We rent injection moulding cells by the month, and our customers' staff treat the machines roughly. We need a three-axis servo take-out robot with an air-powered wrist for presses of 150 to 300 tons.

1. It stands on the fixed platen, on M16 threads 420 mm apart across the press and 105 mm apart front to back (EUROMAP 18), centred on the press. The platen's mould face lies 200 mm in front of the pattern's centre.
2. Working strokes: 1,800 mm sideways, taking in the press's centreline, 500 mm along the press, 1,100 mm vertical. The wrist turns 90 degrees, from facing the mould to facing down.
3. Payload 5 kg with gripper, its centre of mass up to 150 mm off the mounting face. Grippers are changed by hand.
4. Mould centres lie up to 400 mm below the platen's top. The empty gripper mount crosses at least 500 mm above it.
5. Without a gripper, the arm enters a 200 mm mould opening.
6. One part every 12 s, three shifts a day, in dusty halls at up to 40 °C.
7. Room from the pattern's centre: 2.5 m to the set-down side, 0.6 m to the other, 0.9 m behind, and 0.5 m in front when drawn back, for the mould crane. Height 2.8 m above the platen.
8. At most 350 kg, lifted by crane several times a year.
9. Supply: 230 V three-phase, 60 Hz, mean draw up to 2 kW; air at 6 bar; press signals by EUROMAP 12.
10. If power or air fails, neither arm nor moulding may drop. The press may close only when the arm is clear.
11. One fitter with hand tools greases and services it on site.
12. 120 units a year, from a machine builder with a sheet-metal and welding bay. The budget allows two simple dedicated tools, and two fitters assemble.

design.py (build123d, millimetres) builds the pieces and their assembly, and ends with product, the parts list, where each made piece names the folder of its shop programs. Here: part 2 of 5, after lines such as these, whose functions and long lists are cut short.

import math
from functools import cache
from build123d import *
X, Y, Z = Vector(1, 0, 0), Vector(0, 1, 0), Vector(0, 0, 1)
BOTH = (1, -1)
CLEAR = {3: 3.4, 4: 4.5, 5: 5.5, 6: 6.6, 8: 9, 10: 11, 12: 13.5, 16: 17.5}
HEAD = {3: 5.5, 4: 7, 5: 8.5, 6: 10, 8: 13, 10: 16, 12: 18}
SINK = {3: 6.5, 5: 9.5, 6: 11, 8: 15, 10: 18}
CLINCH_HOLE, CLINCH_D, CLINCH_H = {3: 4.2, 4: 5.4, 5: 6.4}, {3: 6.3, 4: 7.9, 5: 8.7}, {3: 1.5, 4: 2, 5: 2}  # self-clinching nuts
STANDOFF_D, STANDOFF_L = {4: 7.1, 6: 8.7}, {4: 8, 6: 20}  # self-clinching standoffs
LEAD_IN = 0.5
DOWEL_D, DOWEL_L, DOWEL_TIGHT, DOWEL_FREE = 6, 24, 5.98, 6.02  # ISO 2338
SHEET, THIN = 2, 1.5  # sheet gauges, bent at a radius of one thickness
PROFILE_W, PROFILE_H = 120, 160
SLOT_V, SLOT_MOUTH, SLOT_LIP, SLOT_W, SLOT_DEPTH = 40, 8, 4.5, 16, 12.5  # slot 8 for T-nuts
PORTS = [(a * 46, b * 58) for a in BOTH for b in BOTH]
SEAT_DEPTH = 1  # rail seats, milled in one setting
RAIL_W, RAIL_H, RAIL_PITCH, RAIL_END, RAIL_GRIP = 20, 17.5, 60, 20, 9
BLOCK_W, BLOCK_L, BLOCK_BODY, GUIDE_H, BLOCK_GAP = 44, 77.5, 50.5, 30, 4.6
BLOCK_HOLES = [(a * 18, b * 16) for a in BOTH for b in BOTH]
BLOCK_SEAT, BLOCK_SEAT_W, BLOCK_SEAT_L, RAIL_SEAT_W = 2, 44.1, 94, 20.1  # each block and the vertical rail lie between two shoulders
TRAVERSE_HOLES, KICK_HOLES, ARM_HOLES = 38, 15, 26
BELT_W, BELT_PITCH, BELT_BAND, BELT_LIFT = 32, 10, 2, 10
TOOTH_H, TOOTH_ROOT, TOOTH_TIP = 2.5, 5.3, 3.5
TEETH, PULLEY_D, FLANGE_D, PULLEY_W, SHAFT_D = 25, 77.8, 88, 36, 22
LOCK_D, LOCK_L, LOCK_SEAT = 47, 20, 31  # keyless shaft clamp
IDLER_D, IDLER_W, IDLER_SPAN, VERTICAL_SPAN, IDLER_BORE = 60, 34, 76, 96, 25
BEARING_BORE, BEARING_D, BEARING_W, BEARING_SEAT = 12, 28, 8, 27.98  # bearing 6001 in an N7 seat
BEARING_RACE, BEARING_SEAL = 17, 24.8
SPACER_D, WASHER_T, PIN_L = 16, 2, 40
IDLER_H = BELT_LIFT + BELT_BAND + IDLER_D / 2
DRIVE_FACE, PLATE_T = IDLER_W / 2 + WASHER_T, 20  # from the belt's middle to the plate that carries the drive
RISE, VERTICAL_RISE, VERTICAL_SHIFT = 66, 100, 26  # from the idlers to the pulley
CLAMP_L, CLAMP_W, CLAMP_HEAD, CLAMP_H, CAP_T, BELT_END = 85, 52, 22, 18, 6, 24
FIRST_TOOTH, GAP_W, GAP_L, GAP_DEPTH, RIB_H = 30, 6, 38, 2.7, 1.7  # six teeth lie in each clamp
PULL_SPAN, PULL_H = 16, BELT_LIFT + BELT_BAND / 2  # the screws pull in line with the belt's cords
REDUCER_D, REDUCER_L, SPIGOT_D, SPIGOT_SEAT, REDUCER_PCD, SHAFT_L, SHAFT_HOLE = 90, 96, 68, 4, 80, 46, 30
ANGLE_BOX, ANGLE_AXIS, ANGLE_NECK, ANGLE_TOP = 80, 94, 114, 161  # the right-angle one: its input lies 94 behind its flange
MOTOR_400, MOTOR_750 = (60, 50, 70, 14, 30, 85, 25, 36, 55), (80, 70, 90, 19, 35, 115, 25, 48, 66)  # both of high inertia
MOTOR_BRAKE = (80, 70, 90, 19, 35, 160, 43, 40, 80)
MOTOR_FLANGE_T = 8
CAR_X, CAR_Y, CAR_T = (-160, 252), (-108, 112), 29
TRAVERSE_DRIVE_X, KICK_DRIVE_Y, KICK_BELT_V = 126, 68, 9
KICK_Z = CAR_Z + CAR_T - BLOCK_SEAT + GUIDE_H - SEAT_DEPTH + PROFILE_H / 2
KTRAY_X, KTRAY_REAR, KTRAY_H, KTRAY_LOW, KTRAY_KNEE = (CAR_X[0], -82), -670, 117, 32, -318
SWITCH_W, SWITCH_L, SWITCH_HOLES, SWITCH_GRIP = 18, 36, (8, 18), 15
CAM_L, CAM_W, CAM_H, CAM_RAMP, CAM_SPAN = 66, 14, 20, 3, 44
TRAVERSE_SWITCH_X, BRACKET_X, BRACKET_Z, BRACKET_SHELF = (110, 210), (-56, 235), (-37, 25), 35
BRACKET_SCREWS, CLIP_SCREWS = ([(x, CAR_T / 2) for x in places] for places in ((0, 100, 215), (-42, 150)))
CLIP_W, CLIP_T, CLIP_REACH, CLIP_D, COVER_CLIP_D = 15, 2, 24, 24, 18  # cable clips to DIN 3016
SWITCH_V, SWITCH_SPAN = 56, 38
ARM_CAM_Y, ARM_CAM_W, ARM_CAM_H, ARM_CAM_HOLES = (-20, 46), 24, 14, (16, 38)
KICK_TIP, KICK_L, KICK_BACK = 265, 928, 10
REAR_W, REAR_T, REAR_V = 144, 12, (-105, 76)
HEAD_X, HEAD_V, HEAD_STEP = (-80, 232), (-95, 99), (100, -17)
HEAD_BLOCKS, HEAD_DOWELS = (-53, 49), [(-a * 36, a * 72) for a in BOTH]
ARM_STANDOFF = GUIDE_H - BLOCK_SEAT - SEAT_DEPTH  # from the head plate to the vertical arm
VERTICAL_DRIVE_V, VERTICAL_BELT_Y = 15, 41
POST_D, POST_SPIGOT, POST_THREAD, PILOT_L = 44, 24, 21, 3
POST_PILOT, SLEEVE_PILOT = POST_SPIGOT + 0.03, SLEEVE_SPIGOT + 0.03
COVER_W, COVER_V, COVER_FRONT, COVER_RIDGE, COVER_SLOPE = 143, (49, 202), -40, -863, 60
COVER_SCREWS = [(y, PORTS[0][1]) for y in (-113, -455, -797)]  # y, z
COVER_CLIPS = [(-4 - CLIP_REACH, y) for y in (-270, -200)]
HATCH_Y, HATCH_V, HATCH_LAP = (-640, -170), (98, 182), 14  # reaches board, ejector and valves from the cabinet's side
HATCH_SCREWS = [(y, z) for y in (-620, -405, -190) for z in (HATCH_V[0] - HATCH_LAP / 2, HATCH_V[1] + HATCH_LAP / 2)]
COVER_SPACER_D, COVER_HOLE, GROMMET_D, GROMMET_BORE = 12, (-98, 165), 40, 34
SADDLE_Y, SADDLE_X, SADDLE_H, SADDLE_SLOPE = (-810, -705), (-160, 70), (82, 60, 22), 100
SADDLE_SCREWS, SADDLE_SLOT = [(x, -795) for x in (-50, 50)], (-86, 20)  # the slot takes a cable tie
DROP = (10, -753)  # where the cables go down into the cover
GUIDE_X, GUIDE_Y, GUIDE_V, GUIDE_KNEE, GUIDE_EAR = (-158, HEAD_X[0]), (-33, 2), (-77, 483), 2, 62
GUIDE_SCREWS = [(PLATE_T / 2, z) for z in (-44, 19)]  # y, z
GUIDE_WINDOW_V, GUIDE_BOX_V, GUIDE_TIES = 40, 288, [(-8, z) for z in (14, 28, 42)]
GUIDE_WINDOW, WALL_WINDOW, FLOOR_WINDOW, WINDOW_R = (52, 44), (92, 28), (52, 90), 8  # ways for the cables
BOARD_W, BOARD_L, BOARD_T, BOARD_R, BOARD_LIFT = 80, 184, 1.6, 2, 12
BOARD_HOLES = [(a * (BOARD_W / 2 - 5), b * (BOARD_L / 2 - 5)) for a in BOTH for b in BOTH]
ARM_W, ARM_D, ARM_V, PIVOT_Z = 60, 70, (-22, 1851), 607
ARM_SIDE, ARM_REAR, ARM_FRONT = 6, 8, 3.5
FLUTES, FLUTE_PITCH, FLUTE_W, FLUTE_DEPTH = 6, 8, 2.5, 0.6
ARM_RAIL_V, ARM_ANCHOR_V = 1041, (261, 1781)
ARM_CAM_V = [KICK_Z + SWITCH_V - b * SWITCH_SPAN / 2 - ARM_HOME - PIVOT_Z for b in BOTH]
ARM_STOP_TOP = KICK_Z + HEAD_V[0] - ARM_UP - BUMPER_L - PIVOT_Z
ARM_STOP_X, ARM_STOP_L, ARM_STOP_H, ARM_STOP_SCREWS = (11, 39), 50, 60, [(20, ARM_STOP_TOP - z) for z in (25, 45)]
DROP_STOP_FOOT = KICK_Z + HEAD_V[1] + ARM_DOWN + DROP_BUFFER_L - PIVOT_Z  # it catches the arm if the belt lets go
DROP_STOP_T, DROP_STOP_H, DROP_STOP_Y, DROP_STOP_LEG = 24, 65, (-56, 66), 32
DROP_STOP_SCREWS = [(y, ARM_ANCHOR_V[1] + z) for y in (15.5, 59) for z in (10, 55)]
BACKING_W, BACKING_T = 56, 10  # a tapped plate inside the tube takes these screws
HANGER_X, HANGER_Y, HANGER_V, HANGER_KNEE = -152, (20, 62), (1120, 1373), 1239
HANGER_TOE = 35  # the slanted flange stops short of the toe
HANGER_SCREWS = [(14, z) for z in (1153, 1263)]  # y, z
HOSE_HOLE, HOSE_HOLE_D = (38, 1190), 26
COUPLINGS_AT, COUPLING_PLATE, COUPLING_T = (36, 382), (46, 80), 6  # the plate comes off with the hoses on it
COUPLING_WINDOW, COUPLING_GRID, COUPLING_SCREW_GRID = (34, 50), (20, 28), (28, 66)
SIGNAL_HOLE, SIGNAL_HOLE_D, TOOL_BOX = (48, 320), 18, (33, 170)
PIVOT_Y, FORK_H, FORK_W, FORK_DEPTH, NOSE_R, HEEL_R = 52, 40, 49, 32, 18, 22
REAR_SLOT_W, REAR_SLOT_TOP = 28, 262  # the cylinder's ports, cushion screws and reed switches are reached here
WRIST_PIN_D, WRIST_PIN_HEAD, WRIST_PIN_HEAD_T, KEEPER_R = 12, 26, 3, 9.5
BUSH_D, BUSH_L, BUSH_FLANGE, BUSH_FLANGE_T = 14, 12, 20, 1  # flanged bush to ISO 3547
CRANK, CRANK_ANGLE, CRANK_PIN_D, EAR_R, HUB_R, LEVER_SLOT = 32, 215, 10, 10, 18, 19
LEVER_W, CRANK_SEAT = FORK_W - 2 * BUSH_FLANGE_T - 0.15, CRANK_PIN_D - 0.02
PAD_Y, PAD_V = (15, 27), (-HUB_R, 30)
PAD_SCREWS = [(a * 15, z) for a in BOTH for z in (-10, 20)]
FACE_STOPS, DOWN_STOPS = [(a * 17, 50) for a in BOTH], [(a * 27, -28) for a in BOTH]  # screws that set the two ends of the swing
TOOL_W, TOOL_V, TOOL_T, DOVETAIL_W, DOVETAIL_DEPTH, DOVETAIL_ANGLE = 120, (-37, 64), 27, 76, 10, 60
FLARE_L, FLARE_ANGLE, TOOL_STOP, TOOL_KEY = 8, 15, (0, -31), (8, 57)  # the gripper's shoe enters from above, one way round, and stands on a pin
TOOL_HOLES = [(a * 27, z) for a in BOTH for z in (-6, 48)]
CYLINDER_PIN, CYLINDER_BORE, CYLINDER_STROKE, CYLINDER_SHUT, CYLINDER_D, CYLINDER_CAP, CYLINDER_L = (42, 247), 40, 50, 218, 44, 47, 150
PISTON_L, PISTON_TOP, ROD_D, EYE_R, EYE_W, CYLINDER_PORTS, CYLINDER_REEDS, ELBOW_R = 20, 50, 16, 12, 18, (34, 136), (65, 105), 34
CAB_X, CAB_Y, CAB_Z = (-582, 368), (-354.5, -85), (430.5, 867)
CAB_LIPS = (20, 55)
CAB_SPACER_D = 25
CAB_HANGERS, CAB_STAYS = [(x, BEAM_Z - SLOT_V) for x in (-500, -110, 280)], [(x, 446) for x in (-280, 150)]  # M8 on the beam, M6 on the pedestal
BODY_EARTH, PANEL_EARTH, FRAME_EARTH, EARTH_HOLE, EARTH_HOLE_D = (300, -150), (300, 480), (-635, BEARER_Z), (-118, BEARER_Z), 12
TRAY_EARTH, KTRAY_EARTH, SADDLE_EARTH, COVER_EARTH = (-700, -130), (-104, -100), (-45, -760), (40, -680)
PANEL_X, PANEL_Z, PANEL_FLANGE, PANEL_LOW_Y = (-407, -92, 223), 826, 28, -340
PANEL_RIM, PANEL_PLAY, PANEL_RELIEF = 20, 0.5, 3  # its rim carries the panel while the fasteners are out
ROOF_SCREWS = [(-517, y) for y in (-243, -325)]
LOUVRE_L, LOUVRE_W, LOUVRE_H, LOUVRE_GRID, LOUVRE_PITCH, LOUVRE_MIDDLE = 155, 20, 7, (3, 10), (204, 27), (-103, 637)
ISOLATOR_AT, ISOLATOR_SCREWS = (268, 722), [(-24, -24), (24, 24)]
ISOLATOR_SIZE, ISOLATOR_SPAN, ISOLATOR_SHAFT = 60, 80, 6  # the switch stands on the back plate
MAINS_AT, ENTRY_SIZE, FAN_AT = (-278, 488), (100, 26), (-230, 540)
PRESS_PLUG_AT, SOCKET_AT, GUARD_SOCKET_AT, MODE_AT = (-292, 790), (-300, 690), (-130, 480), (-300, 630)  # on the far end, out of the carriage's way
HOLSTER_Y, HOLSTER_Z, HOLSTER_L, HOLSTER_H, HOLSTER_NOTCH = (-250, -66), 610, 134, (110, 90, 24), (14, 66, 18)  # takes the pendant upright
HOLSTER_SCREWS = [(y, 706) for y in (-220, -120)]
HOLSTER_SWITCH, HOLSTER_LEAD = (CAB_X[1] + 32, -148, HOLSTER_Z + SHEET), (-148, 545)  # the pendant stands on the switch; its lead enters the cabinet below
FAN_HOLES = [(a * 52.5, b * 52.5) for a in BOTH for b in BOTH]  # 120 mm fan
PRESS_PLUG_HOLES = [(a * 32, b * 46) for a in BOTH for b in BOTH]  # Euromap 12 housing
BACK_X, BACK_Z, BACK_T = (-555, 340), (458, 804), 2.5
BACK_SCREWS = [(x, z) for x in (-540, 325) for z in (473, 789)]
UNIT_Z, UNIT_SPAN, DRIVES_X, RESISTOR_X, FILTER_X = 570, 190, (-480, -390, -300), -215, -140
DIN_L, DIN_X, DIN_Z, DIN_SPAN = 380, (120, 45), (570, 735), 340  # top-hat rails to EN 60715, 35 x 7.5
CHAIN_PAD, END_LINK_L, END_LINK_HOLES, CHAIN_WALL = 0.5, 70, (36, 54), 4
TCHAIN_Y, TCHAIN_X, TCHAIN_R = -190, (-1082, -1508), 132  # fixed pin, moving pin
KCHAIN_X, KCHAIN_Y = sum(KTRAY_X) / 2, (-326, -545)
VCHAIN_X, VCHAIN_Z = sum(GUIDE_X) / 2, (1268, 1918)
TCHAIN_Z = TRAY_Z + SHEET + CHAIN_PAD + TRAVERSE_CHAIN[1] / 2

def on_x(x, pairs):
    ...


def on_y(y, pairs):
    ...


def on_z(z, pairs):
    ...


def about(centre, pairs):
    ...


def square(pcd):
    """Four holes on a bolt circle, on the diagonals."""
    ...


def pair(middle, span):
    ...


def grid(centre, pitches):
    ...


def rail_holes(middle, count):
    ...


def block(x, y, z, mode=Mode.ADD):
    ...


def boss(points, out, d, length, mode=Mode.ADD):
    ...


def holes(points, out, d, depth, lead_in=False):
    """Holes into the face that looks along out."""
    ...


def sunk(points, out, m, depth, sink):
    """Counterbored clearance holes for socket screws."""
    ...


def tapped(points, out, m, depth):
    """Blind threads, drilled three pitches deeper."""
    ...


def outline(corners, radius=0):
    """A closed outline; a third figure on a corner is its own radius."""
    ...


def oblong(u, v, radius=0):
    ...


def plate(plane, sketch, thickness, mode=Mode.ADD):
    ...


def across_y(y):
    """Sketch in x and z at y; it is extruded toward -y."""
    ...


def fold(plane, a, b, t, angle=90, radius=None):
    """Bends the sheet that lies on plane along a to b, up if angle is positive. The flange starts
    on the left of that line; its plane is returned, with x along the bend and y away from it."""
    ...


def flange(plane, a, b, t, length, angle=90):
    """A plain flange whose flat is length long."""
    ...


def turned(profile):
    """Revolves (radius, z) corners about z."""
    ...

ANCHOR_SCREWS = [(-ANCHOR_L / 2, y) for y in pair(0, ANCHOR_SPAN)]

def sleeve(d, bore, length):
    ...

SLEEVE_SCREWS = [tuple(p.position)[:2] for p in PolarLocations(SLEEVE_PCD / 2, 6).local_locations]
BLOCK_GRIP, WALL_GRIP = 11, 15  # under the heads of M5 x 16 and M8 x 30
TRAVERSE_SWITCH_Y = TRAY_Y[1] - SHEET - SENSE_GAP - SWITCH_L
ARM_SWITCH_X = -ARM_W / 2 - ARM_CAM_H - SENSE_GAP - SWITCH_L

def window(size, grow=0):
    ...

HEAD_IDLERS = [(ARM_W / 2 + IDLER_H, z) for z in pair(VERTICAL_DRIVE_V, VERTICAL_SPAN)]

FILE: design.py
HEAD_PULLEY = (ARM_W / 2 + IDLER_H + VERTICAL_RISE, VERTICAL_DRIVE_V + VERTICAL_SHIFT)
HEAD_PULLS = [(PROFILE_W / 2 + PULL_H, z) for z in pair(KICK_BELT_V, PULL_SPAN)]
HEAD_BLOCK_SCREWS = [(b, z + a) for z in HEAD_BLOCKS for a, b in BLOCK_HOLES]
HEAD_SWITCH_SCREWS = [(ARM_SWITCH_X + s, z) for z in pair(SWITCH_V, SWITCH_SPAN) for s in SWITCH_HOLES]
DROP_BUFFER_AT = (ARM_W / 2 + DROP_STOP_T / 2, PLATE_T / 2, HEAD_V[1])
HEAD_GRIP = 9  # under the heads of M10 x 30


def make_head_plate():
    (left, right), (low, high), (step_x, step_z) = HEAD_X, HEAD_V, HEAD_STEP
    with BuildPart() as part:
        plate(across_y(PLATE_T), outline([(left, low), (step_x, low), (step_x, step_z, 12), (right, step_z), (right, high), (left, high)], 8), PLATE_T)
        block(pair(0, BLOCK_SEAT_W), (PLATE_T - BLOCK_SEAT, PLATE_T), HEAD_V, Mode.SUBTRACT)
        holes(on_y(PLATE_T, [HEAD_PULLEY]), Y, SLEEVE_PILOT, PLATE_T, lead_in=True)
        holes(on_y(PLATE_T, about(HEAD_PULLEY, SLEEVE_SCREWS)), Y, CLEAR[5], PLATE_T)
        holes(on_y(PLATE_T, HEAD_PULLS), Y, CLEAR[6], PLATE_T)
        holes(on_y(PLATE_T, HEAD_IDLERS), Y, CLEAR[12], PLATE_T)
        holes(on_y(PLATE_T, HEAD_IDLERS), Y, POST_PILOT, PILOT_L + 1, lead_in=True)
        holes(on_y(0, HEAD_DOWELS), -Y, DOWEL_FREE, PLATE_T, lead_in=True)
        sunk(on_y(PLATE_T, PORTS), Y, 10, PLATE_T, PLATE_T - HEAD_GRIP)
        sunk(on_y(0, HEAD_BLOCK_SCREWS), -Y, 5, PLATE_T, PLATE_T - BLOCK_SEAT - BLOCK_GRIP)
        tapped(on_y(PLATE_T, HEAD_SWITCH_SCREWS), Y, 3, 7)
        tapped([DROP_BUFFER_AT], Z, 10, 23)
        tapped(on_x(left, GUIDE_SCREWS), -X, 6, 12)
    return part.part


def make_cover():
    t, slope = THIN, math.radians(COVER_SLOPE)
    top = Plane((0, 0, COVER_V[1]), x_dir=-X, z_dir=-Z)  # folds go down from the roof
    half, front = COVER_W / 2 - 2 * t, COVER_FRONT - 2 * t
    length, height = front - COVER_RIDGE, COVER_V[1] - COVER_V[0] - 2 * t
    tail = KICK_L + COVER_RIDGE - 1  # the sides end a millimetre before the rear plate
    fall = tail * math.tan(slope)
    drop = (COVER_V[1] - REAR_V[1] - 1 - 2 * t * (1 - math.cos(slope)) - t * math.cos(slope)) / math.sin(slope)
    wide, wing = 2 * half - 2, t + 0.7  # the slope closes on the sides but for 0.3
    side = [(0, 0), (length, 0), (length + tail, fall), (length + tail, height, 2), (0, height, 2)]
    with BuildPart() as part:
        plate(top, oblong((-half, half), (COVER_RIDGE, front)), t)
        plate(fold(top, (half, front), (half, COVER_RIDGE), t), outline(side), t)
        plate(fold(top, (-half, COVER_RIDGE), (-half, front), t), outline([(length - c[0], *c[1:]) for c in side]), t)
        flange(top, (1 - half, front), (half - 1, front), t, COVER_V[1] - PROFILE_H / 2 - 3 * t)
        plate(fold(top, (half - 1, COVER_RIDGE), (1 - half, COVER_RIDGE), t, COVER_SLOPE),
              outline([(0, 0), (wide, 0), (wide, 3), (wide + wing, 3), (wide + wing, drop), (-wing, drop), (-wing, 3), (0, 3)]), t)
        for a in BOTH:
            holes(on_x(a * COVER_W / 2, COVER_SCREWS), X * a, CLEAR[5], t)
        holes(on_x(-COVER_W / 2, [COVER_HOLE]), -X, GROMMET_D, t)
        holes(on_z(COVER_V[1], SADDLE_SCREWS + COVER_CLIPS), Z, CLINCH_HOLE[5], t)
        holes(on_z(COVER_V[1], [COVER_EARTH]), Z, 5, t)
        holes(on_z(COVER_V[1], [DROP]), Z, GROMMET_D, t)
        plate(Plane.YZ.offset(COVER_W / 2 - t), oblong(HATCH_Y, HATCH_V, WINDOW_R), t, Mode.SUBTRACT)
        holes(on_x(COVER_W / 2, HATCH_SCREWS), X, CLINCH_HOLE[4], t)
    return part.part


def make_hatch():
    with BuildPart() as part:
        plate(Plane.YZ, oblong((HATCH_Y[0] - HATCH_LAP, HATCH_Y[1] + HATCH_LAP), (HATCH_V[0] - HATCH_LAP, HATCH_V[1] + HATCH_LAP), WINDOW_R), THIN)
        holes(on_x(THIN, HATCH_SCREWS), X, CLEAR[4], THIN)
    return part.part


COVER_GAP = (COVER_W - PROFILE_W) / 2 - THIN


def make_cover_spacer():
    return sleeve(COVER_SPACER_D, CLEAR[5], COVER_GAP)


def make_chain_saddle():
    t, (left, right), (tall, mid, low) = SHEET, SADDLE_X, [h - 2 * SHEET for h in SADDLE_H]
    step, length = KTRAY_X[1] - left - 4, right - left
    with BuildPart() as part:
        plate(Plane.XY, outline([(left, SADDLE_Y[0], 4), (right, SADDLE_Y[0], 4), (right, SADDLE_Y[1] - 2 * t), (left, SADDLE_Y[1] - 2 * t)]), t)
        wall = fold(Plane.XY, (left, SADDLE_Y[1] - 2 * t), (right, SADDLE_Y[1] - 2 * t), t)
        plate(wall, outline([(0, 0), (length, 0), (length, low, 4), (length - SADDLE_SLOPE, mid, 10), (step, mid, 2), (step, tall, 8), (0, tall, 8)]), t)
        holes(on_z(t, SADDLE_SCREWS + [(KCHAIN_X, KCHAIN_Y[1] - KICK_TIP + s) for s in END_LINK_HOLES]), Z, CLEAR[5], t)
        holes(on_z(t, [DROP]), Z, GROMMET_D + 12, t)
        holes(on_z(t, [SADDLE_EARTH]), Z, 5, t)
        plate(across_y(SADDLE_Y[1]), Pos(SADDLE_SLOT) * oblong(pair(0, 5), pair(0, 22), 2), t, Mode.SUBTRACT)
    return part.part


GUIDE_BOX_SCREWS = [(VCHAIN_X + a * 20, GUIDE_BOX_V + a * 46) for a in BOTH]


def make_chain_guide():
    t, (low, high) = SHEET, GUIDE_V
    back = Plane((0, GUIDE_Y[0], 0), x_dir=-X, z_dir=Y)  # its x runs toward the outer flange
    inner, outer, deep = -GUIDE_X[1] + 2 * t, -GUIDE_X[0] - 2 * t, GUIDE_Y[1] - GUIDE_Y[0] - 2 * t
    ear = PLATE_T - GUIDE_Y[0] - 2 * t
    with BuildPart() as part:
        plate(back, outline([(inner, low), (outer, GUIDE_KNEE), (outer, high), (inner, high)]), t)
        plate(fold(back, (outer, high), (outer, GUIDE_KNEE), t), outline([(0, 0), (high - GUIDE_KNEE, 0), (high - GUIDE_KNEE, deep, 4), (0, deep, 4)]), t)
        plate(fold(back, (inner, low), (inner, high), t),
              outline([(0, 0), (high - low, 0), (high - low, deep, 4), (GUIDE_EAR - low + 15, deep, 4), (GUIDE_EAR - low, ear, 4), (0, ear, 4)]), t)
        plate(back, Pos(-VCHAIN_X, GUIDE_WINDOW_V) * window(GUIDE_WINDOW), t, Mode.SUBTRACT)
        holes(on_x(GUIDE_X[1], GUIDE_SCREWS), X, CLEAR[6], t)
        holes(on_x(GUIDE_X[0], GUIDE_TIES), -X, 5, t)
        holes([(VCHAIN_X, GUIDE_Y[0], VCHAIN_Z[0] - KICK_Z - s) for s in END_LINK_HOLES], -Y, CLEAR[5], t)
        holes(on_y(GUIDE_Y[0], GUIDE_BOX_SCREWS), -Y, STANDOFF_D[4], t)
    return part.part


def make_switch_bracket():
    """Hangs on the carriage's rear edge, with the traverse switches under its shelf."""
    t, (left, right), (low, high) = SHEET, BRACKET_X, BRACKET_Z
    wall, bend = across_y(CAR_Y[0]), low + 2 * t
    with BuildPart() as part:
        plate(wall, outline([(left, bend), (right, bend), (right, high, 3), (left, high, 3)]), t)
        flange(wall, (right, bend), (left, bend), t, BRACKET_SHELF - 2 * t, -90)
        holes(on_y(CAR_Y[0], BRACKET_SCREWS + CLIP_SCREWS), Y, CLEAR[5], t)
        holes([(x, TRAVERSE_SWITCH_Y + s, low) for x in TRAVERSE_SWITCH_X for s in SWITCH_HOLES], -Z, CLINCH_HOLE[3], t)
    return part.part


CAM_GRIP, ARM_CAM_GRIP = 14, 9


def ramped(length, high):
    """A cam's section along its travel."""
    half = length / 2
    return outline([(-half, 0), (half, 0), (half, high - CAM_RAMP), (half - CAM_RAMP, high), (CAM_RAMP - half, high), (-half, high - CAM_RAMP)])


def make_switch_cam():
    with BuildPart() as part:
        plate(across_y(CAM_W / 2), ramped(CAM_L, CAM_H), CAM_W)
        sunk([(x, 0, CAM_H) for x in pair(0, CAM_SPAN)], Z, 5, CAM_H, CAM_H - CAM_GRIP)
    return part.part


def make_arm_cam():
    """It lies across the arm's side, and reaches back to the switches on the head."""
    with BuildPart() as part:
        plate(across_y(ARM_CAM_Y[1]), ramped(ARM_CAM_W, ARM_CAM_H), ARM_CAM_Y[1] - ARM_CAM_Y[0])
        sunk([(0, y, ARM_CAM_H) for y in ARM_CAM_HOLES], Z, 5, ARM_CAM_H, ARM_CAM_H - ARM_CAM_GRIP)
    return part.part


# ======== Vertical arm and wrist ========
@cache
def arm_section():
    with BuildSketch() as sketch:
        add(oblong(pair(0, ARM_W), (0, ARM_D), 2))
        add(oblong(pair(0, ARM_W - 2 * ARM_SIDE), (ARM_REAR, ARM_D - ARM_FRONT), 1), mode=Mode.SUBTRACT)
        with Locations((0, ARM_D)):
            with GridLocations(FLUTE_PITCH, 0, FLUTES, 1):
                Rectangle(FLUTE_W, 2 * FLUTE_DEPTH, mode=Mode.SUBTRACT)
    return sketch.sketch


ARM_ANCHOR_SCREWS = [(VERTICAL_BELT_Y + y, ARM_ANCHOR_V[0] + x) for x, y in ANCHOR_SCREWS]
ARM_CAM_SCREWS = [(y, z) for z in ARM_CAM_V for y in ARM_CAM_HOLES]
TOOL_BOX_SCREWS = about(TOOL_BOX, [(-17, -52), (17, 52)])
COUPLINGS, COUPLING_SCREWS = grid(COUPLINGS_AT, COUPLING_GRID), grid(COUPLINGS_AT, COUPLING_SCREW_GRID)
WRIST_PINS = [(PIVOT_Y, 0), CYLINDER_PIN]
KEEPERS = [(y, z + KEEPER_R) for y, z in WRIST_PINS]


def coupling_window():
    return Plane.YZ.offset(-ARM_W / 2) * Pos(COUPLINGS_AT) * oblong(pair(0, COUPLING_WINDOW[0]), pair(0, COUPLING_WINDOW[1]), 6)


def make_vertical_arm():
    side, low = ARM_W / 2, ARM_V[0]
    with BuildPart() as part:
        plate(Plane.XY.offset(low), arm_section(), ARM_V[1] - low)
        plate(Plane.YZ.offset(-side), outline([(0, low, HEEL_R), (ARM_D, low, NOSE_R), (ARM_D, ARM_V[1]), (0, ARM_V[1])]), ARM_W, Mode.INTERSECT)
        plate(across_y(ARM_D), oblong(pair(0, FORK_W), (2 * low, FORK_H), 6), FORK_DEPTH, Mode.SUBTRACT)
        plate(across_y(ARM_REAR + 2), oblong(pair(0, REAR_SLOT_W), (2 * low, REAR_SLOT_TOP), 6), ARM_REAR + 2, Mode.SUBTRACT)
        block(pair(0, RAIL_SEAT_W), (0, SEAT_DEPTH), ARM_V, Mode.SUBTRACT)
        extrude(coupling_window(), ARM_SIDE, dir=X, mode=Mode.SUBTRACT)
        holes([(0, 0, z) for z in rail_holes(ARM_RAIL_V, ARM_HOLES)], -Y, 5, ARM_REAR)
        holes(on_y(0, ARM_STOP_SCREWS), -Y, 6, ARM_REAR)
        holes(on_y(ARM_D, FACE_STOPS), Y, CLEAR[6], ARM_FRONT)
        holes(on_x(side, ARM_ANCHOR_SCREWS), X, 6, ARM_SIDE)
        holes(on_x(side, DROP_STOP_SCREWS), X, CLEAR[8], ARM_SIDE)
        holes(on_x(-side, ARM_CAM_SCREWS + HANGER_SCREWS), -X, 5, ARM_SIDE)
        holes(on_x(-side, TOOL_BOX_SCREWS + COUPLING_SCREWS + KEEPERS), -X, 4, ARM_SIDE)
        holes(on_x(-side, [SIGNAL_HOLE]), -X, SIGNAL_HOLE_D, ARM_SIDE)
        holes(on_x(-side, [HOSE_HOLE]), -X, HOSE_HOLE_D, ARM_SIDE)
        holes(on_x(-side, WRIST_PINS), -X, WRIST_PIN_D, ARM_W, lead_in=True)
    return part.part


def make_coupling_plate():
    with BuildPart() as part:
        plate(Plane.XY, oblong(pair(0, COUPLING_PLATE[0]), pair(0, COUPLING_PLATE[1]), 3), COUPLING_T)
        holes(on_z(COUPLING_T, grid((0, 0), COUPLING_GRID)), Z, 10, COUPLING_T)
        holes(on_z(COUPLING_T, grid((0, 0), COUPLING_SCREW_GRID)), Z, CLEAR[4], COUPLING_T)
    return part.part


ARM_STOP_GRIP, ARM_BUMPER_AT = 32, (sum(ARM_STOP_X) / 2, -ARM_STANDOFF - PLATE_T / 2, ARM_STOP_TOP)


def make_arm_stop():
    with BuildPart() as part:
        block(ARM_STOP_X, (-ARM_STOP_L, 0), (ARM_STOP_TOP - ARM_STOP_H, ARM_STOP_TOP))
        sunk(on_y(-ARM_STOP_L, ARM_STOP_SCREWS), -Y, 6, ARM_STOP_L, ARM_STOP_L - ARM_STOP_GRIP)
        tapped([ARM_BUMPER_AT], Z, 6, 14)
    return part.part


def make_drop_stop():
    """Bolted through the arm's side. Its leg meets the drop buffer, and the belt's upper clamp hangs from it."""
    (rear, front), low, leg = DROP_STOP_Y, ARM_ANCHOR_V[1], DROP_STOP_Y[0] + DROP_STOP_LEG
    with BuildPart() as part:
        plate(Plane.YZ.offset(ARM_W / 2), outline([(front, low), (front, low + DROP_STOP_H), (rear, low + DROP_STOP_H, 20), (rear, DROP_STOP_FOOT),
                                                   (leg, DROP_STOP_FOOT), (leg, low, 12)], 2), DROP_STOP_T)
        holes(on_x(ARM_W / 2, DROP_STOP_SCREWS), -X, CLEAR[8], DROP_STOP_T)
        holes([(ARM_W / 2 + PULL_H, y, low) for y in pair(VERTICAL_BELT_Y, PULL_SPAN)], -Z, CLEAR[6], DROP_STOP_H)
    return part.part


def make_backing_plate():
    low = ARM_ANCHOR_V[1]
    with BuildPart() as part:
        block((-BACKING_T, 0), pair((ARM_REAR + ARM_D - ARM_FRONT) / 2, BACKING_W), (low, low + DROP_STOP_H))
        holes(on_x(0, DROP_STOP_SCREWS), X, 8, BACKING_T)
    return part.part


def make_chain_hanger():
    t, (low, high) = SHEET, HANGER_V
    front = across_y(HANGER_Y[1])  # folds go back from the front wall
    inner, outer, deep = -ARM_W / 2 - 2 * t, HANGER_X + 2 * t, HANGER_Y[1] - HANGER_Y[0] - 2 * t
    knee, toe = Vector(outer, HANGER_KNEE), Vector(inner, low)
    way = (knee - toe).normalized()
    with BuildPart() as part:
        plate(front, outline([(inner, low), (inner, high), (outer, high), (outer, HANGER_KNEE)]), t)
        flange(front, (outer, HANGER_KNEE), (outer, high), t, deep)
        flange(front, (inner, high), (inner, low), t, HANGER_Y[1] - 2 * t - 4)
        flange(front, tuple(toe + way * HANGER_TOE)[:2], tuple(knee - way * 2)[:2], t, deep)
        holes(on_x(-ARM_W / 2, HANGER_SCREWS), X, CLEAR[5], t)
        holes(on_x(-ARM_W / 2, [HOSE_HOLE]), X, HOSE_HOLE_D, t)
        holes([(VCHAIN_X, HANGER_Y[1], VCHAIN_Z[1] - PIVOT_Z - s) for s in END_LINK_HOLES], Y, CLEAR[5], t)
    return part.part


def crank_at(turn):
    """y and z of the crank pin from the pivot; the crank stands squarer to the rod where the tool faces the mould."""
    angle = math.radians(CRANK_ANGLE + turn)
    return CRANK * math.cos(angle), CRANK * math.sin(angle)


def make_wrist_lever():
    half = LEVER_W / 2
    with BuildPart() as part:
        with BuildSketch(Plane.YZ.offset(-half)):
            Circle(HUB_R)
            with Locations(crank_at(0)):
                Circle(EAR_R)
            add(Rot(0, 0, CRANK_ANGLE) * oblong((0, CRANK), (-EAR_R, EAR_R)))
            add(outline([(PAD_Y[1], PAD_V[0]), (PAD_Y[1], PAD_V[1]), (HUB_R / 2, PAD_V[1], 3), (0, 0), (0, PAD_V[0])]))
        extrude(amount=LEVER_W)
        fillet([e for e in part.edges().filter_by(Axis.X) if abs(math.hypot(e.center().Y, e.center().Z) - HUB_R) < 0.01 and abs(e.center().Y) > 1], 6.5)
        block(pair(0, LEVER_SLOT), (-2 * CRANK, PAD_Y[0]), (-2 * CRANK, 2 * CRANK), Mode.SUBTRACT)
        holes([(half, 0, 0)], X, BUSH_D, LEVER_W, lead_in=True)
        holes([(-half, 0, 0)], -X, BUSH_D, LEAD_IN, lead_in=True)
        holes(on_x(half, [crank_at(0)]), X, CRANK_SEAT, LEVER_W, lead_in=True)
        tapped(on_y(PAD_Y[1], PAD_SCREWS), Y, 6, 12)
    return part.part


TOOL_FACE, TOOL_GRIP = PAD_Y[1] + TOOL_T, 10
TOOL_FLOOR = TOOL_FACE - DOVETAIL_DEPTH
TOOL_LOCK = (TOOL_FACE - 6, 40)  # the screw's cone bears in a notch of the shoe, and wedges it onto the pin and into the far flank
TOOL_CATCH = (TOOL_FACE - 6, 10)  # in that flank; its sprung pin snaps into a hole of the shoe
DOVETAIL_CUTTER, DOVETAIL_UNDERCUT = 25, DOVETAIL_DEPTH / math.tan(math.radians(DOVETAIL_ANGLE))
FLANK_X = DOVETAIL_W / 2 + DOVETAIL_UNDERCUT - DOVETAIL_CUTTER / 2  # the cutter's line


def dovetail_section(root):
    return outline([(DOVETAIL_UNDERCUT - root, TOOL_FACE), (-root, TOOL_FLOOR), (root, TOOL_FLOOR), (root - DOVETAIL_UNDERCUT, TOOL_FACE)])


def make_tool_plate():
    with BuildPart() as part:
        plate(across_y(TOOL_FACE), oblong(pair(0, TOOL_W), TOOL_V, 2), TOOL_T)
        plate(Plane.XY.offset(TOOL_V[0]), dovetail_section(DOVETAIL_W / 2 + DOVETAIL_UNDERCUT), TOOL_V[1] - TOOL_V[0], Mode.SUBTRACT)
        for a in BOTH:
            flare = Plane(Pos(a * FLANK_X, 0, TOOL_V[1] - FLARE_L) * Rot(0, a * FLARE_ANGLE, 0))
            plate(flare, dovetail_section(DOVETAIL_CUTTER / 2), 2 * FLARE_L, Mode.SUBTRACT)
        sunk(on_y(TOOL_FLOOR, PAD_SCREWS), Y, 6, TOOL_T, TOOL_FLOOR - PAD_Y[1] - TOOL_GRIP)
        holes(on_y(TOOL_FLOOR, TOOL_HOLES + DOWN_STOPS), Y, 6, TOOL_T)
        holes(on_y(TOOL_FLOOR, [TOOL_STOP, TOOL_KEY]), Y, DOWEL_TIGHT, TOOL_T, lead_in=True)
        holes(on_x(TOOL_W / 2, [TOOL_LOCK]), X, 6, (TOOL_W - DOVETAIL_W) / 2)
        holes(on_x(-TOOL_W / 2, [TOOL_CATCH]), -X, 6, (TOOL_W - DOVETAIL_W) / 2)
    return part.part


WRIST_PIN_R = WRIST_PIN_D / 2 - 0.005


def make_wrist_pin():
    """A screw through its head keeps it from turning in the arm."""
    head, back = WRIST_PIN_HEAD / 2, -WRIST_PIN_HEAD_T
    with BuildPart() as part:
        turned([(0, back), (head, back), (head, 0), (WRIST_PIN_R, 0), (WRIST_PIN_R, ARM_W - 1.5), (WRIST_PIN_R - 1, ARM_W - 0.5), (0, ARM_W - 0.5)])
        holes([(KEEPER_R, 0, back)], -Z, CLEAR[4], WRIST_PIN_HEAD_T)
    return part.part


def make_cylinder_spacer():
    return sleeve(SPACER_D, WRIST_PIN_D + 0.2, (ARM_W - EYE_W) / 2 - ARM_SIDE - 0.1)


# ======== Cabinet ========
def make_cabinet_body():
    t, (low, high), length = SHEET, CAB_Z, CAB_X[1] - CAB_X[0]
    back, deep = across_y(CAB_Y[1]), CAB_Y[1] - CAB_Y[0] - 4 * SHEET
    with BuildPart() as part:
        plate(back, oblong(CAB_X, (low + 2 * t, high - 2 * t)), t)
        floor = flange(back, (CAB_X[1], low + 2 * t), (CAB_X[0], low + 2 * t), t, deep)
        roof = flange(back, (CAB_X[0], high - 2 * t), (CAB_X[1], high - 2 * t), t, deep)
        for wall, lip in zip((floor, roof), CAB_LIPS):
            flange(wall, (0, deep), (length, deep), t, lip - 2 * t)
        holes(on_y(CAB_Y[1], CAB_HANGERS), Y, CLEAR[8] + 1, t)
        holes(on_y(CAB_Y[1], CAB_STAYS), Y, CLEAR[6] + 1.4, t)
        holes(on_z(low, [BODY_EARTH]), -Z, 5, t)
        holes(on_y(CAB_Y[1], BACK_SCREWS), Y, STANDOFF_D[6], t)
        holes([(x, CAB_Y[0], PANEL_Z) for x in PANEL_X], -Y, CLINCH_HOLE[5], t)
        holes([(x, PANEL_LOW_Y, low) for x in PANEL_X], -Z, CLINCH_HOLE[5], t)
        holes(on_z(high, ROOF_SCREWS), Z, CLINCH_HOLE[5], t)
    return part.part


def cabinet_end():
    plate(Plane.YZ, oblong((CAB_Y[0] + SHEET, CAB_Y[1] - SHEET), (CAB_Z[0] + SHEET, CAB_Z[1] - SHEET), SHEET), SHEET)


ENTRY_AT = (TCHAIN_Y, TCHAIN_Z)


def make_cabinet_entry_end():
    with BuildPart() as part:
        cabinet_end()
        with BuildSketch(Plane.YZ):
            with Locations(ENTRY_AT):
                SlotOverall(*ENTRY_SIZE)
        extrude(amount=SHEET, mode=Mode.SUBTRACT)
        holes(on_x(0, [MAINS_AT]), -X, GROMMET_D, SHEET)
        holes(on_x(0, [EARTH_HOLE]), -X, EARTH_HOLE_D, SHEET)
    return part.part


def make_cabinet_fan_end():
    with BuildPart() as part:
        cabinet_end()
        with BuildSketch(Plane.YZ):
            with Locations(FAN_AT):
                with GridLocations(0, 9, 1, 10):
                    SlotOverall(90, 5)
            with Locations(PRESS_PLUG_AT):
                RectangleRounded(70, 74, 4)
        extrude(amount=SHEET, mode=Mode.SUBTRACT)
        holes(on_x(0, about(FAN_AT, FAN_HOLES)), -X, CLEAR[4], SHEET)
        holes(on_x(0, about(PRESS_PLUG_AT, PRESS_PLUG_HOLES)), -X, CLINCH_HOLE[4], SHEET)
        for centre in (SOCKET_AT, GUARD_SOCKET_AT):
            holes(on_x(0, [centre]), -X, 20, SHEET)
            holes(on_x(0, about(centre, square(38))), -X, CLINCH_HOLE[3], SHEET)
        holes(on_x(0, [MODE_AT]), -X, 22.5, SHEET)
        holes(on_x(0, HOLSTER_SCREWS), -X, CLINCH_HOLE[5], SHEET)
        holes(on_x(0, [HOLSTER_LEAD]), -X, EARTH_HOLE_D, SHEET)
    return part.part


def make_pendant_holster():
    """The notch in its front leaves the stop button free."""
    t, floor, (start, stop, sill) = SHEET, Plane.XY.offset(HOLSTER_Z), HOLSTER_NOTCH
    near, far, left, right = CAB_X[1] + 2 * t, CAB_X[1] + HOLSTER_L - 2 * t, HOLSTER_Y[0] + 2 * t, HOLSTER_Y[1] - 2 * t
    wide, (back, front, lip) = right - left, [h - 2 * t for h in HOLSTER_H]
    with BuildPart() as part:
        plate(floor, oblong((near, far), (left, right)), t)
        plate(fold(floor, (near, left), (near, right), t), outline([(0, 0), (wide, 0), (wide, back, 6), (0, back, 6)]), t)
        plate(fold(floor, (far, right), (far, left), t),
              outline([(0, 0, 0), (wide, 0, 0), (wide, front), (stop, front), (stop, sill), (start, sill), (start, front), (0, front)], 5), t)
        flange(floor, (far - 3, left), (near + 3, left), t, lip)
        flange(floor, (near + 3, right), (far - 3, right), t, lip)
        holes(on_x(CAB_X[1], HOLSTER_SCREWS), -X, CLEAR[5], t)
        holes([HOLSTER_SWITCH], Z, 18.5, t)
    return part.part


def louvre(z):
    """The hood over one louvre, standing on z; it is open toward -y."""
    half, low, high = LOUVRE_L / 2, -LOUVRE_W / 2, LOUVRE_W / 2
    with BuildPart() as hood:
        plate(across_y(high), outline([(-half, z), (half, z), (half - LOUVRE_H, z + LOUVRE_H), (LOUVRE_H - half, z + LOUVRE_H)]), LOUVRE_W)
        plate(Plane.YZ.offset(-half), outline([(low, z), (high, z), (low, z + LOUVRE_H)]), LOUVRE_L, Mode.INTERSECT)
    return hood.part


def louvre_spots():
    return [(LOUVRE_MIDDLE[0] + p.position.X, LOUVRE_MIDDLE[1] + p.position.Y) for p in GridLocations(*LOUVRE_PITCH, *LOUVRE_GRID).local_locations]


def make_louvred_panel(louvres=True):
    t, inside = THIN, across_y(CAB_Y[0])
    bend, top, rim = CAB_Z[0] + t, CAB_Z[1] + PANEL_PLAY - t, PANEL_RIM - 2 * t
    hood, room = louvre(t), louvre(0)
    with BuildPart() as part:
        plate(inside, oblong(CAB_X, (bend, top)), t)
        flange(inside, (CAB_X[1], bend), (CAB_X[0], bend), t, PANEL_FLANGE - 2 * t, -90)
        flange(inside, (CAB_X[0], top), (CAB_X[1], top), t, rim, -90)
        flange(inside, (CAB_X[0], bend + PANEL_RELIEF), (CAB_X[0], top - PANEL_RELIEF), t, rim, -90)
        flange(inside, (CAB_X[1], top - PANEL_RELIEF), (CAB_X[1], bend + PANEL_RELIEF), t, rim, -90)
        holes(on_y(CAB_Y[0], [(x, PANEL_Z) for x in PANEL_X]), Y, CLEAR[6], t)
        holes([(x, PANEL_LOW_Y, CAB_Z[0]) for x in PANEL_X], Z, CLEAR[6], t)
        holes(on_y(CAB_Y[0], about(ISOLATOR_AT, ISOLATOR_SCREWS)), Y, CLEAR[4], t)
        holes(on_y(CAB_Y[0], [ISOLATOR_AT]), Y, 12.5, t)
        holes(on_y(CAB_Y[0], [PANEL_EARTH]), Y, 5, t)
        if louvres:
            places = [inside.location * Pos(p) for p in louvre_spots()]
            add([p * hood for p in places])
            add([p * room for p in places], mode=Mode.SUBTRACT)
    return part.part


UNIT_SCREWS = [(x, z) for x in (*DRIVES_X, RESISTOR_X, FILTER_X) for z in pair(UNIT_Z, UNIT_SPAN)] + [(ISOLATOR_AT[0], z)
        for z in pair(ISOLATOR_AT[1], ISOLATOR_SPAN)]
DIN_SCREWS = [(x, z) for middle, z in zip(DIN_X, DIN_Z) for x in pair(middle, DIN_SPAN)]
EARTH_AT = (-100, 478)


def make_back_plate():
    with BuildPart() as part:
        plate(Plane.XZ, oblong(BACK_X, BACK_Z, 5), BACK_T)
        holes(on_y(0, BACK_SCREWS), Y, CLEAR[6] + 0.9, BACK_T)
        holes(on_y(0, UNIT_SCREWS + DIN_SCREWS + [EARTH_AT]), Y, CLINCH_HOLE[5], BACK_T)
    return part.part


def make_cabinet_spacer():
    return sleeve(CAB_SPACER_D, CLEAR[8], -CAB_Y[1] - PROFILE_W / 2)


def make_valve_and_sensor_board():
    with BuildPart() as part:
        with BuildSketch():
            RectangleRounded(BOARD_W, BOARD_L, BOARD_R)
        extrude(amount=BOARD_T)
        holes(on_z(BOARD_T, BOARD_HOLES), Z, 3.2, BOARD_T)
    return part.part


# ======== Standard parts ========
def hex_sketch(af):
    with BuildSketch() as sketch:
        RegularPolygon(af / 2, 6, major_radius=False)
    return sketch.sketch

@cache
def socket_screw(m, length):  # ISO 4762
    with BuildPart() as part:
        boss([(0, 0, -length)], Z, m, length)
        boss([(0, 0, 0)], Z, HEAD[m], m)
        plate(Plane.XY.offset(0.45 * m), hex_sketch(0.8 * m), m, Mode.SUBTRACT)
    return part.part


@cache
def button_screw(m, length):  # ISO 7380
    rim, top = {4: (3.8, 2.2), 5: (4.75, 2.75), 6: (5.25, 3.3)}[m]
    with BuildPart() as part:
        turned([(0, -length), (m / 2, -length), (m / 2, 0), (rim, 0), (0.9 * rim, 0.4 * top), (0.4 * rim, top), (0, top)])
    return part.part


@cache
def hex_bolt(m, length):  # ISO 4017
    af, high = {6: (10, 4), 10: (16, 6.4)}[m]
    with BuildPart() as part:
        boss([(0, 0, -length)], Z, m, length)
        plate(Plane.XY, hex_sketch(af), high)
    return part.part


@cache
def ring(d, bore, length):  # washers, bushes, bearing rings
    return sleeve(d, bore, length)


@cache
def outer_ring():  # bearing 6001 with its two seals, which lie back from the faces
    bore, seal, rim = BEARING_RACE / 2 + 0.1, BEARING_SEAL / 2, BEARING_D / 2
    half = [(bore, 0.4), (seal, 0.4), (seal, 0), (rim, 0)]
    with BuildPart() as part:
        turned(half + [(r, BEARING_W - z) for r, z in half[::-1]])
    return part.part


def thin_nut():  # ISO 4035 M6
    return hex_nut(6, 10, 3)


@cache
def hex_nut(m, af, high):
    with BuildPart() as part:
        plate(Plane.XY, hex_sketch(af), high)
        holes([(0, 0, high)], Z, m, high)
    return part.part


@cache
def set_screw(m, length):  # ISO 4026
    with BuildPart() as part:
        turned([(0, -length), (m / 3, -length), (m / 2, m / 6 - length), (m / 2, 0), (0, 0)])
        plate(Plane.XY.offset(-m / 2), hex_sketch(m / 2), m / 2, Mode.SUBTRACT)
    return part.part


@cache
def clinch_nut(m):
    shank, body = CLINCH_HOLE[m] / 2, CLINCH_D[m] / 2
    with BuildPart() as part:
        turned([(m / 2, -0.9), (shank, -0.9), (shank, 0), (body, 0), (body, CLINCH_H[m]), (m / 2, CLINCH_H[m])])
    return part.part


@cache
def earth_stud():  # self-clinching, M5 x 12, with a flush head
    with BuildPart() as part:
        boss([(0, 0, 0)], Z, 5, 12)
    return part.part


def earth_nut():  # ISO 4032 M5
    return hex_nut(5, 8, 4.7)


def standoff(m):
    return ring(STANDOFF_D[m], m, STANDOFF_L[m])


@cache
def slot_nut(m):
    """z = 0 is the profile's face, x runs along the slot."""
    with BuildPart() as part:
        block((-11, 11), pair(0, SLOT_W - 2), (-SLOT_LIP, 0.5 - SLOT_DEPTH))
        block((-11, 11), pair(0, SLOT_MOUTH - 0.3), (-SLOT_LIP, -SLOT_LIP + (m < 8) * 3 + 0.5))
        holes([(0, 0, 0)], Z, m, SLOT_DEPTH)
    return part.part


@cache
def shoulder_screw():  # ISO 7379, 12 x 40 x M10; z = 0 under the head
    with BuildPart() as part:
        turned([(0, -PIN_L - 16), (5, -PIN_L - 16), (5, -PIN_L), (BEARING_BORE / 2, -PIN_L), (BEARING_BORE / 2, 0), (9, 0), (9, 9), (0, 9)])
        plate(Plane.XY.offset(4), hex_sketch(6), 5, Mode.SUBTRACT)
    return part.part


@cache
def buffer(d, length, m):
    with BuildPart() as part:
        turned([(0, -2 * m), (m / 2, -2 * m), (m / 2, 0), (d / 2, 0), (d / 2, length, d / 8), (0, length)])
    return part.part


@cache
def knurled_screw(d, high, m, length):
    with BuildPart() as part:
        turned([(0, -length), (m / 2, -length), (m / 2, 0), (d / 2, 0), (d / 2, high, d / 8), (0, high)])
    return part.part


def lock_screw():  # M6 x 30 with a cone point; its knurled head takes a hexagon key. Drawn screwed home, as no gripper is in
    with BuildPart() as part:
        turned([(0, -30), (0.75, -30), (3, -27.75), (3, 0), (6, 0), (6, 29, 1.5), (0, 29)])
        plate(Plane.XY.offset(25), hex_sketch(5), 4, Mode.SUBTRACT)
    return part.part


def tool_catch():
    """Index plunger M6 with a pin of 3; z = 0 is the face that its collar lies on."""
    with BuildPart() as part:
        turned([(0, -22), (1.5, -22), (1.5, -16), (3, -16), (3, 0), (5, 0), (5, 8), (6, 8), (6, 20, 1.5), (0, 20)])
    return part.part


def flanged_bush():
    """z = 0 is the face that its flange lies on."""
    bore, seat, back = WRIST_PIN_D / 2 + 0.015, BUSH_D / 2 + 0.015, -BUSH_FLANGE_T
    with BuildPart() as part:
        turned([(bore, back), (BUSH_FLANGE / 2, back), (BUSH_FLANGE / 2, 0), (seat, 0), (seat, BUSH_L + back), (bore, BUSH_L + back)])
    return part.part


@cache
def cable_clip(d):
    """Its tab lies on z = 0 about the screw; the cables run along y."""
    with BuildPart() as part:
        block((-7, CLIP_REACH), pair(0, CLIP_W), (0, CLIP_T))
        boss([(CLIP_REACH, -CLIP_W / 2, d / 2 + CLIP_T + 0.2)], Y, d + 2 * CLIP_T, CLIP_W)
        holes([(CLIP_REACH, CLIP_W / 2, d / 2 + CLIP_T + 0.2)], Y, d, CLIP_W)
        holes([(0, 0, CLIP_T)], Z, CLEAR[5], CLIP_T)
    return part.part


@cache
def dowel(d, length):  # ISO 2338
    with BuildPart() as part:
        turned([(0, 0), (0.4 * d, 0), (d / 2, 0.1 * d), (d / 2, length - 0.1 * d), (0.4 * d, length), (0, length)])
    return part.part


@cache
def pillar():  # hexagon spacer M3, male and female
    with BuildPart() as part:
        plate(Plane.XY, hex_sketch(5.5), BOARD_LIFT)
        boss([(0, 0, 0)], -Z, 3, 6)
        holes([(0, 0, BOARD_LIFT)], Z, 3, 7)
    return part.part


@cache
def grommet(d, bore, t):
    """z = 0 is the outer face of the sheet."""
    with BuildPart() as part:
        turned([(bore / 2, 2), (d / 2 + 3, 2), (d / 2 + 3, 0), (d / 2, 0), (d / 2, -t), (d / 2 + 2, -t), (d / 2 + 2, -t - 1.5), (bore / 2, -t - 1.5)])
    return part.part


def edge_trim(size):
    """Lines a window in sheet; z = 0 is the outer face."""
    with BuildPart() as part:
        for z, grow, high in ((0, 2, 1.5), (-SHEET, 0, SHEET), (-SHEET - 1.5, 2, 1.5)):
            plate(Plane.XY.offset(z), window(size, grow), high)
        plate(Plane.XY.offset(-SHEET - 1.5), window(size, -1), SHEET + 3, Mode.SUBTRACT)
    return part.part


def entry_frame():
    length, wide = ENTRY_SIZE
    with BuildPart() as part:
        for z, grow, high in ((-2, 6, 2), (0, 0, SHEET), (SHEET, 4, 1.5)):
            with BuildSketch(Plane.YZ.offset(z)):
                SlotOverall(length + grow, wide + grow)
                SlotOverall(length - 4, wide - 6, mode=Mode.SUBTRACT)
            extrude(amount=high)
    return part.part


# ======== Guides ========
def rail_section(play=0):
    half = RAIL_W / 2 + play
    side = [(half, 0), (half, 6 - play), (half - 2.5, 8.5), (half - 2.5, 11), (half, 13.5 - play), (half, RAIL_H + play)]
    return outline(side + [(-u, v) for u, v in side[::-1]])


def rail(count):
    length = (count - 1) * RAIL_PITCH + 2 * RAIL_END
    with BuildPart() as part:
        plate(Plane.YZ.offset(-length / 2), rail_section(), length)
        tops = [(x, 0, RAIL_H) for x in rail_holes(0, count)]
        holes(tops, Z, 6, RAIL_H)
        holes(tops, Z, SINK[5], RAIL_H - RAIL_GRIP)
    return part.part


def guide_block():
    with BuildPart() as part:
        block(pair(0, BLOCK_BODY), pair(0, BLOCK_W), (BLOCK_GAP, GUIDE_H))
        block(pair(0, BLOCK_L), pair(0, BLOCK_W - 1), (BLOCK_GAP, GUIDE_H - 1.5))  # end caps with wipers
        for d, reach in ((7, 5), (5, 11)):  # grease nipple
            boss([(-BLOCK_L / 2, 0, GUIDE_H - 6.5)], -X, d, reach)
        plate(Plane.YZ.offset(-BLOCK_L / 2), rail_section(0.05), BLOCK_L, Mode.SUBTRACT)
        holes(on_z(GUIDE_H, BLOCK_HOLES), Z, 5, 6.5)
    return part.part


# ======== Drives: z = 0 is the mounting face, the shaft points to +z ========
ROTOR_START = 22


def servo_motor(size):
    side, pilot, pcd, shaft, _, body, cap, rotor, rotor_l = size
    back = -MOTOR_FLANGE_T - body
    with BuildPart() as part:
        plate(Plane.XY.offset(back), oblong(pair(0, side), pair(0, side), 4), -back)
        with BuildSketch(Plane.XY.offset(back)):
            with Locations(*square(pcd + 9)):
                RectangleRounded(18, 18, 5)
        extrude(amount=body, mode=Mode.SUBTRACT)
        plate(Plane.XY.offset(back - cap), oblong(pair(0, side - 16), pair(0, side - 16), 16), cap)
        boss([(0, 0, 0)], Z, pilot, 3)
        for z, d in motor_sockets(size):  # power with brake, encoder
            boss([(side / 2 - 10, 0, z)], X, d, 26)
        holes(on_z(0, square(pcd)), Z, CLEAR[5], MOTOR_FLANGE_T)
        holes([(0, 0, 3)], Z, shaft + 0.1, body)
        holes([(0, 0, -ROTOR_START + 1)], Z, rotor + 1, rotor_l + 2)  # bore of the stator
    return part.part


def motor_sockets(size):
    back = -MOTOR_FLANGE_T - size[5]
    return [(back + 20, 22), (back - size[6] / 2, 16)]


def motor_shaft(size):
    with BuildPart() as part:
        boss([(0, 0, size[4])], -Z, size[3], size[4] + size[5] - 3.1)
        boss([(0, 0, -ROTOR_START)], -Z, size[7], size[8])  # rotor with its magnets
    return part.part


def motor_adapter(size, face, out):
    """Pilot and threads for the motor."""
    seat = Plane(face, z_dir=out)
    holes([face], out, size[1] + 0.04, 4)
    holes([seat.from_local_coords(p) for p in square(size[2])], out, 5, 12)


def planetary_reducer(size):
    side, gears = MOTOR_750[0], 62
    with BuildPart() as part:
        boss([(0, 0, 3)], -Z, SPIGOT_D, 3)
        boss([(0, 0, 0)], -Z, REDUCER_D, gears)
        plate(Plane.XY.offset(-REDUCER_L), oblong(pair(0, side), pair(0, side), 4), REDUCER_L - gears)
        motor_adapter(size, (0, 0, -REDUCER_L), -Z)
        holes([(0, 0, -REDUCER_L)], -Z, 30.1, REDUCER_L / 2)
        holes([(0, 0, 3)], Z, SHAFT_D + 0.1, REDUCER_L / 2 + 3)
        holes(on_z(0, square(REDUCER_PCD)), Z, 6, 14)
    return part.part


ANGLE_IN = SHAFT_D / 2 + 0.3


def angle_reducer():
    """Its input points to -x, behind the planetary stage."""
    middle = -ANGLE_AXIS
    with BuildPart() as part:
        boss([(0, 0, 3)], -Z, SPIGOT_D, 3)
        boss([(0, 0, 0)], -Z, REDUCER_D, ANGLE_AXIS - ANGLE_BOX / 2)
        plate(Plane.XY.offset(middle - ANGLE_BOX / 2), oblong(pair(0, ANGLE_BOX), pair(0, ANGLE_BOX), 5), ANGLE_BOX)
        plate(Plane.YZ.offset(-ANGLE_NECK), oblong(pair(0, 62), pair(middle, 62), 4), ANGLE_NECK - ANGLE_BOX / 2)
        plate(Plane.YZ.offset(-ANGLE_TOP), oblong(pair(0, 84), pair(middle, 84), 5), ANGLE_TOP - ANGLE_NECK)
        motor_adapter(MOTOR_BRAKE, (-ANGLE_TOP, 0, middle), -X)
        holes([(-ANGLE_TOP, 0, middle)], -X, 30.1, ANGLE_TOP)
        holes([(0, 0, 3)], Z, SHAFT_D + 0.1, ANGLE_AXIS + 23)
        holes(on_z(0, square(REDUCER_PCD)), Z, 6, 14)
    return part.part


def reducer_input(size, reach):
    """The clamping hub, in the motor's coordinates."""
    with BuildPart() as part:
        boss([(0, 0, 5)], Z, 30, reach - 5)
        holes([(0, 0, 5)], -Z, size[3], size[4] - 4)
    return part.part


def reducer_output(inside):
    with BuildPart() as part:
        boss([(0, 0, -inside)], Z, SHAFT_D, inside + SHAFT_L)
    return part.part


def pulley():
    with BuildPart() as part:
        with BuildSketch(Plane.XY.offset(-IDLER_W / 2)):
            Circle(PULLEY_D / 2)
            with PolarLocations(PULLEY_D / 2, TEETH):
                Rectangle(2 * TOOTH_H, 6, mode=Mode.SUBTRACT)
        extrude(amount=IDLER_W)
        for b in BOTH:
            boss([(0, 0, b * IDLER_W / 2)], Z * b, FLANGE_D, (PULLEY_W - IDLER_W) / 2)
        holes([(0, 0, PULLEY_W / 2)], Z, LOCK_D, LOCK_SEAT, lead_in=True)
        holes([(0, 0, PULLEY_W / 2)], Z, SHAFT_D + 0.03, PULLEY_W)
    return part.part


def shaft_clamp():
    with BuildPart() as part:
        boss([(0, 0, 0)], Z, LOCK_D, LOCK_L)
        with Locations((0, 0, LOCK_L + 2.5)):
            with PolarLocations((LOCK_D + SHAFT_D) / 4, 8):
                Cylinder(4.25, 5)
        holes([(0, 0, LOCK_L)], Z, SHAFT_D, LOCK_L)
    return part.part


def belt(end):
    """The straight run, teeth down, from the head of its fixed clamp to that of its tensioning clamp."""
    root = BELT_LIFT
    corners = [(end - BELT_END, root), (end - BELT_END, root + BELT_BAND), (BELT_END, root + BELT_BAND), (BELT_END, root)]
    for x in range(FIRST_TOOTH, int(end) - BELT_END, BELT_PITCH):
        corners += [(x - TOOTH_ROOT / 2, root), (x - TOOTH_TIP / 2, root - TOOTH_H), (x + TOOTH_TIP / 2, root - TOOTH_H), (x + TOOTH_ROOT / 2, root)]
    with BuildPart() as part:
        plate(across_y(BELT_W / 2), outline(corners), BELT_W)
    return part.part


def belt_omega(rise, shift, span):
    """The stretch of belt that lies round idlers and pulley."""
    hub, idlers = Vector(shift, IDLER_H + rise), [Vector(x, IDLER_H) for x in pair(0, span)]
    with BuildSketch() as band:
        for inside, foot, mode in ((0, 0.1, Mode.ADD), (BELT_BAND, -1, Mode.SUBTRACT)):
            small, large, sides = IDLER_D / 2 + inside, PULLEY_D / 2 + BELT_BAND - inside, []
            for idler, hand in zip(idlers, (-1, 1)):
                way = (hub - idler).normalized().rotate(Axis.Z, hand * math.degrees(math.acos((small + large) / (hub - idler).length)))
                sides.append([(idler.X, BELT_LIFT + BELT_BAND + foot), tuple(idler)[:2], tuple(idler + way * small)[:2], tuple(hub - way * large)[:2]])
            with BuildSketch(mode=mode):
                add(outline(sides[1] + [tuple(hub)[:2]] + sides[0][::-1]))
                with Locations(hub):
                    Circle(large)
                with Locations(*idlers):
                    Circle(small, mode=Mode.SUBTRACT)
    with BuildPart() as part:
        plate(across_y(BELT_W / 2), band.sketch, BELT_W)
    return part.part
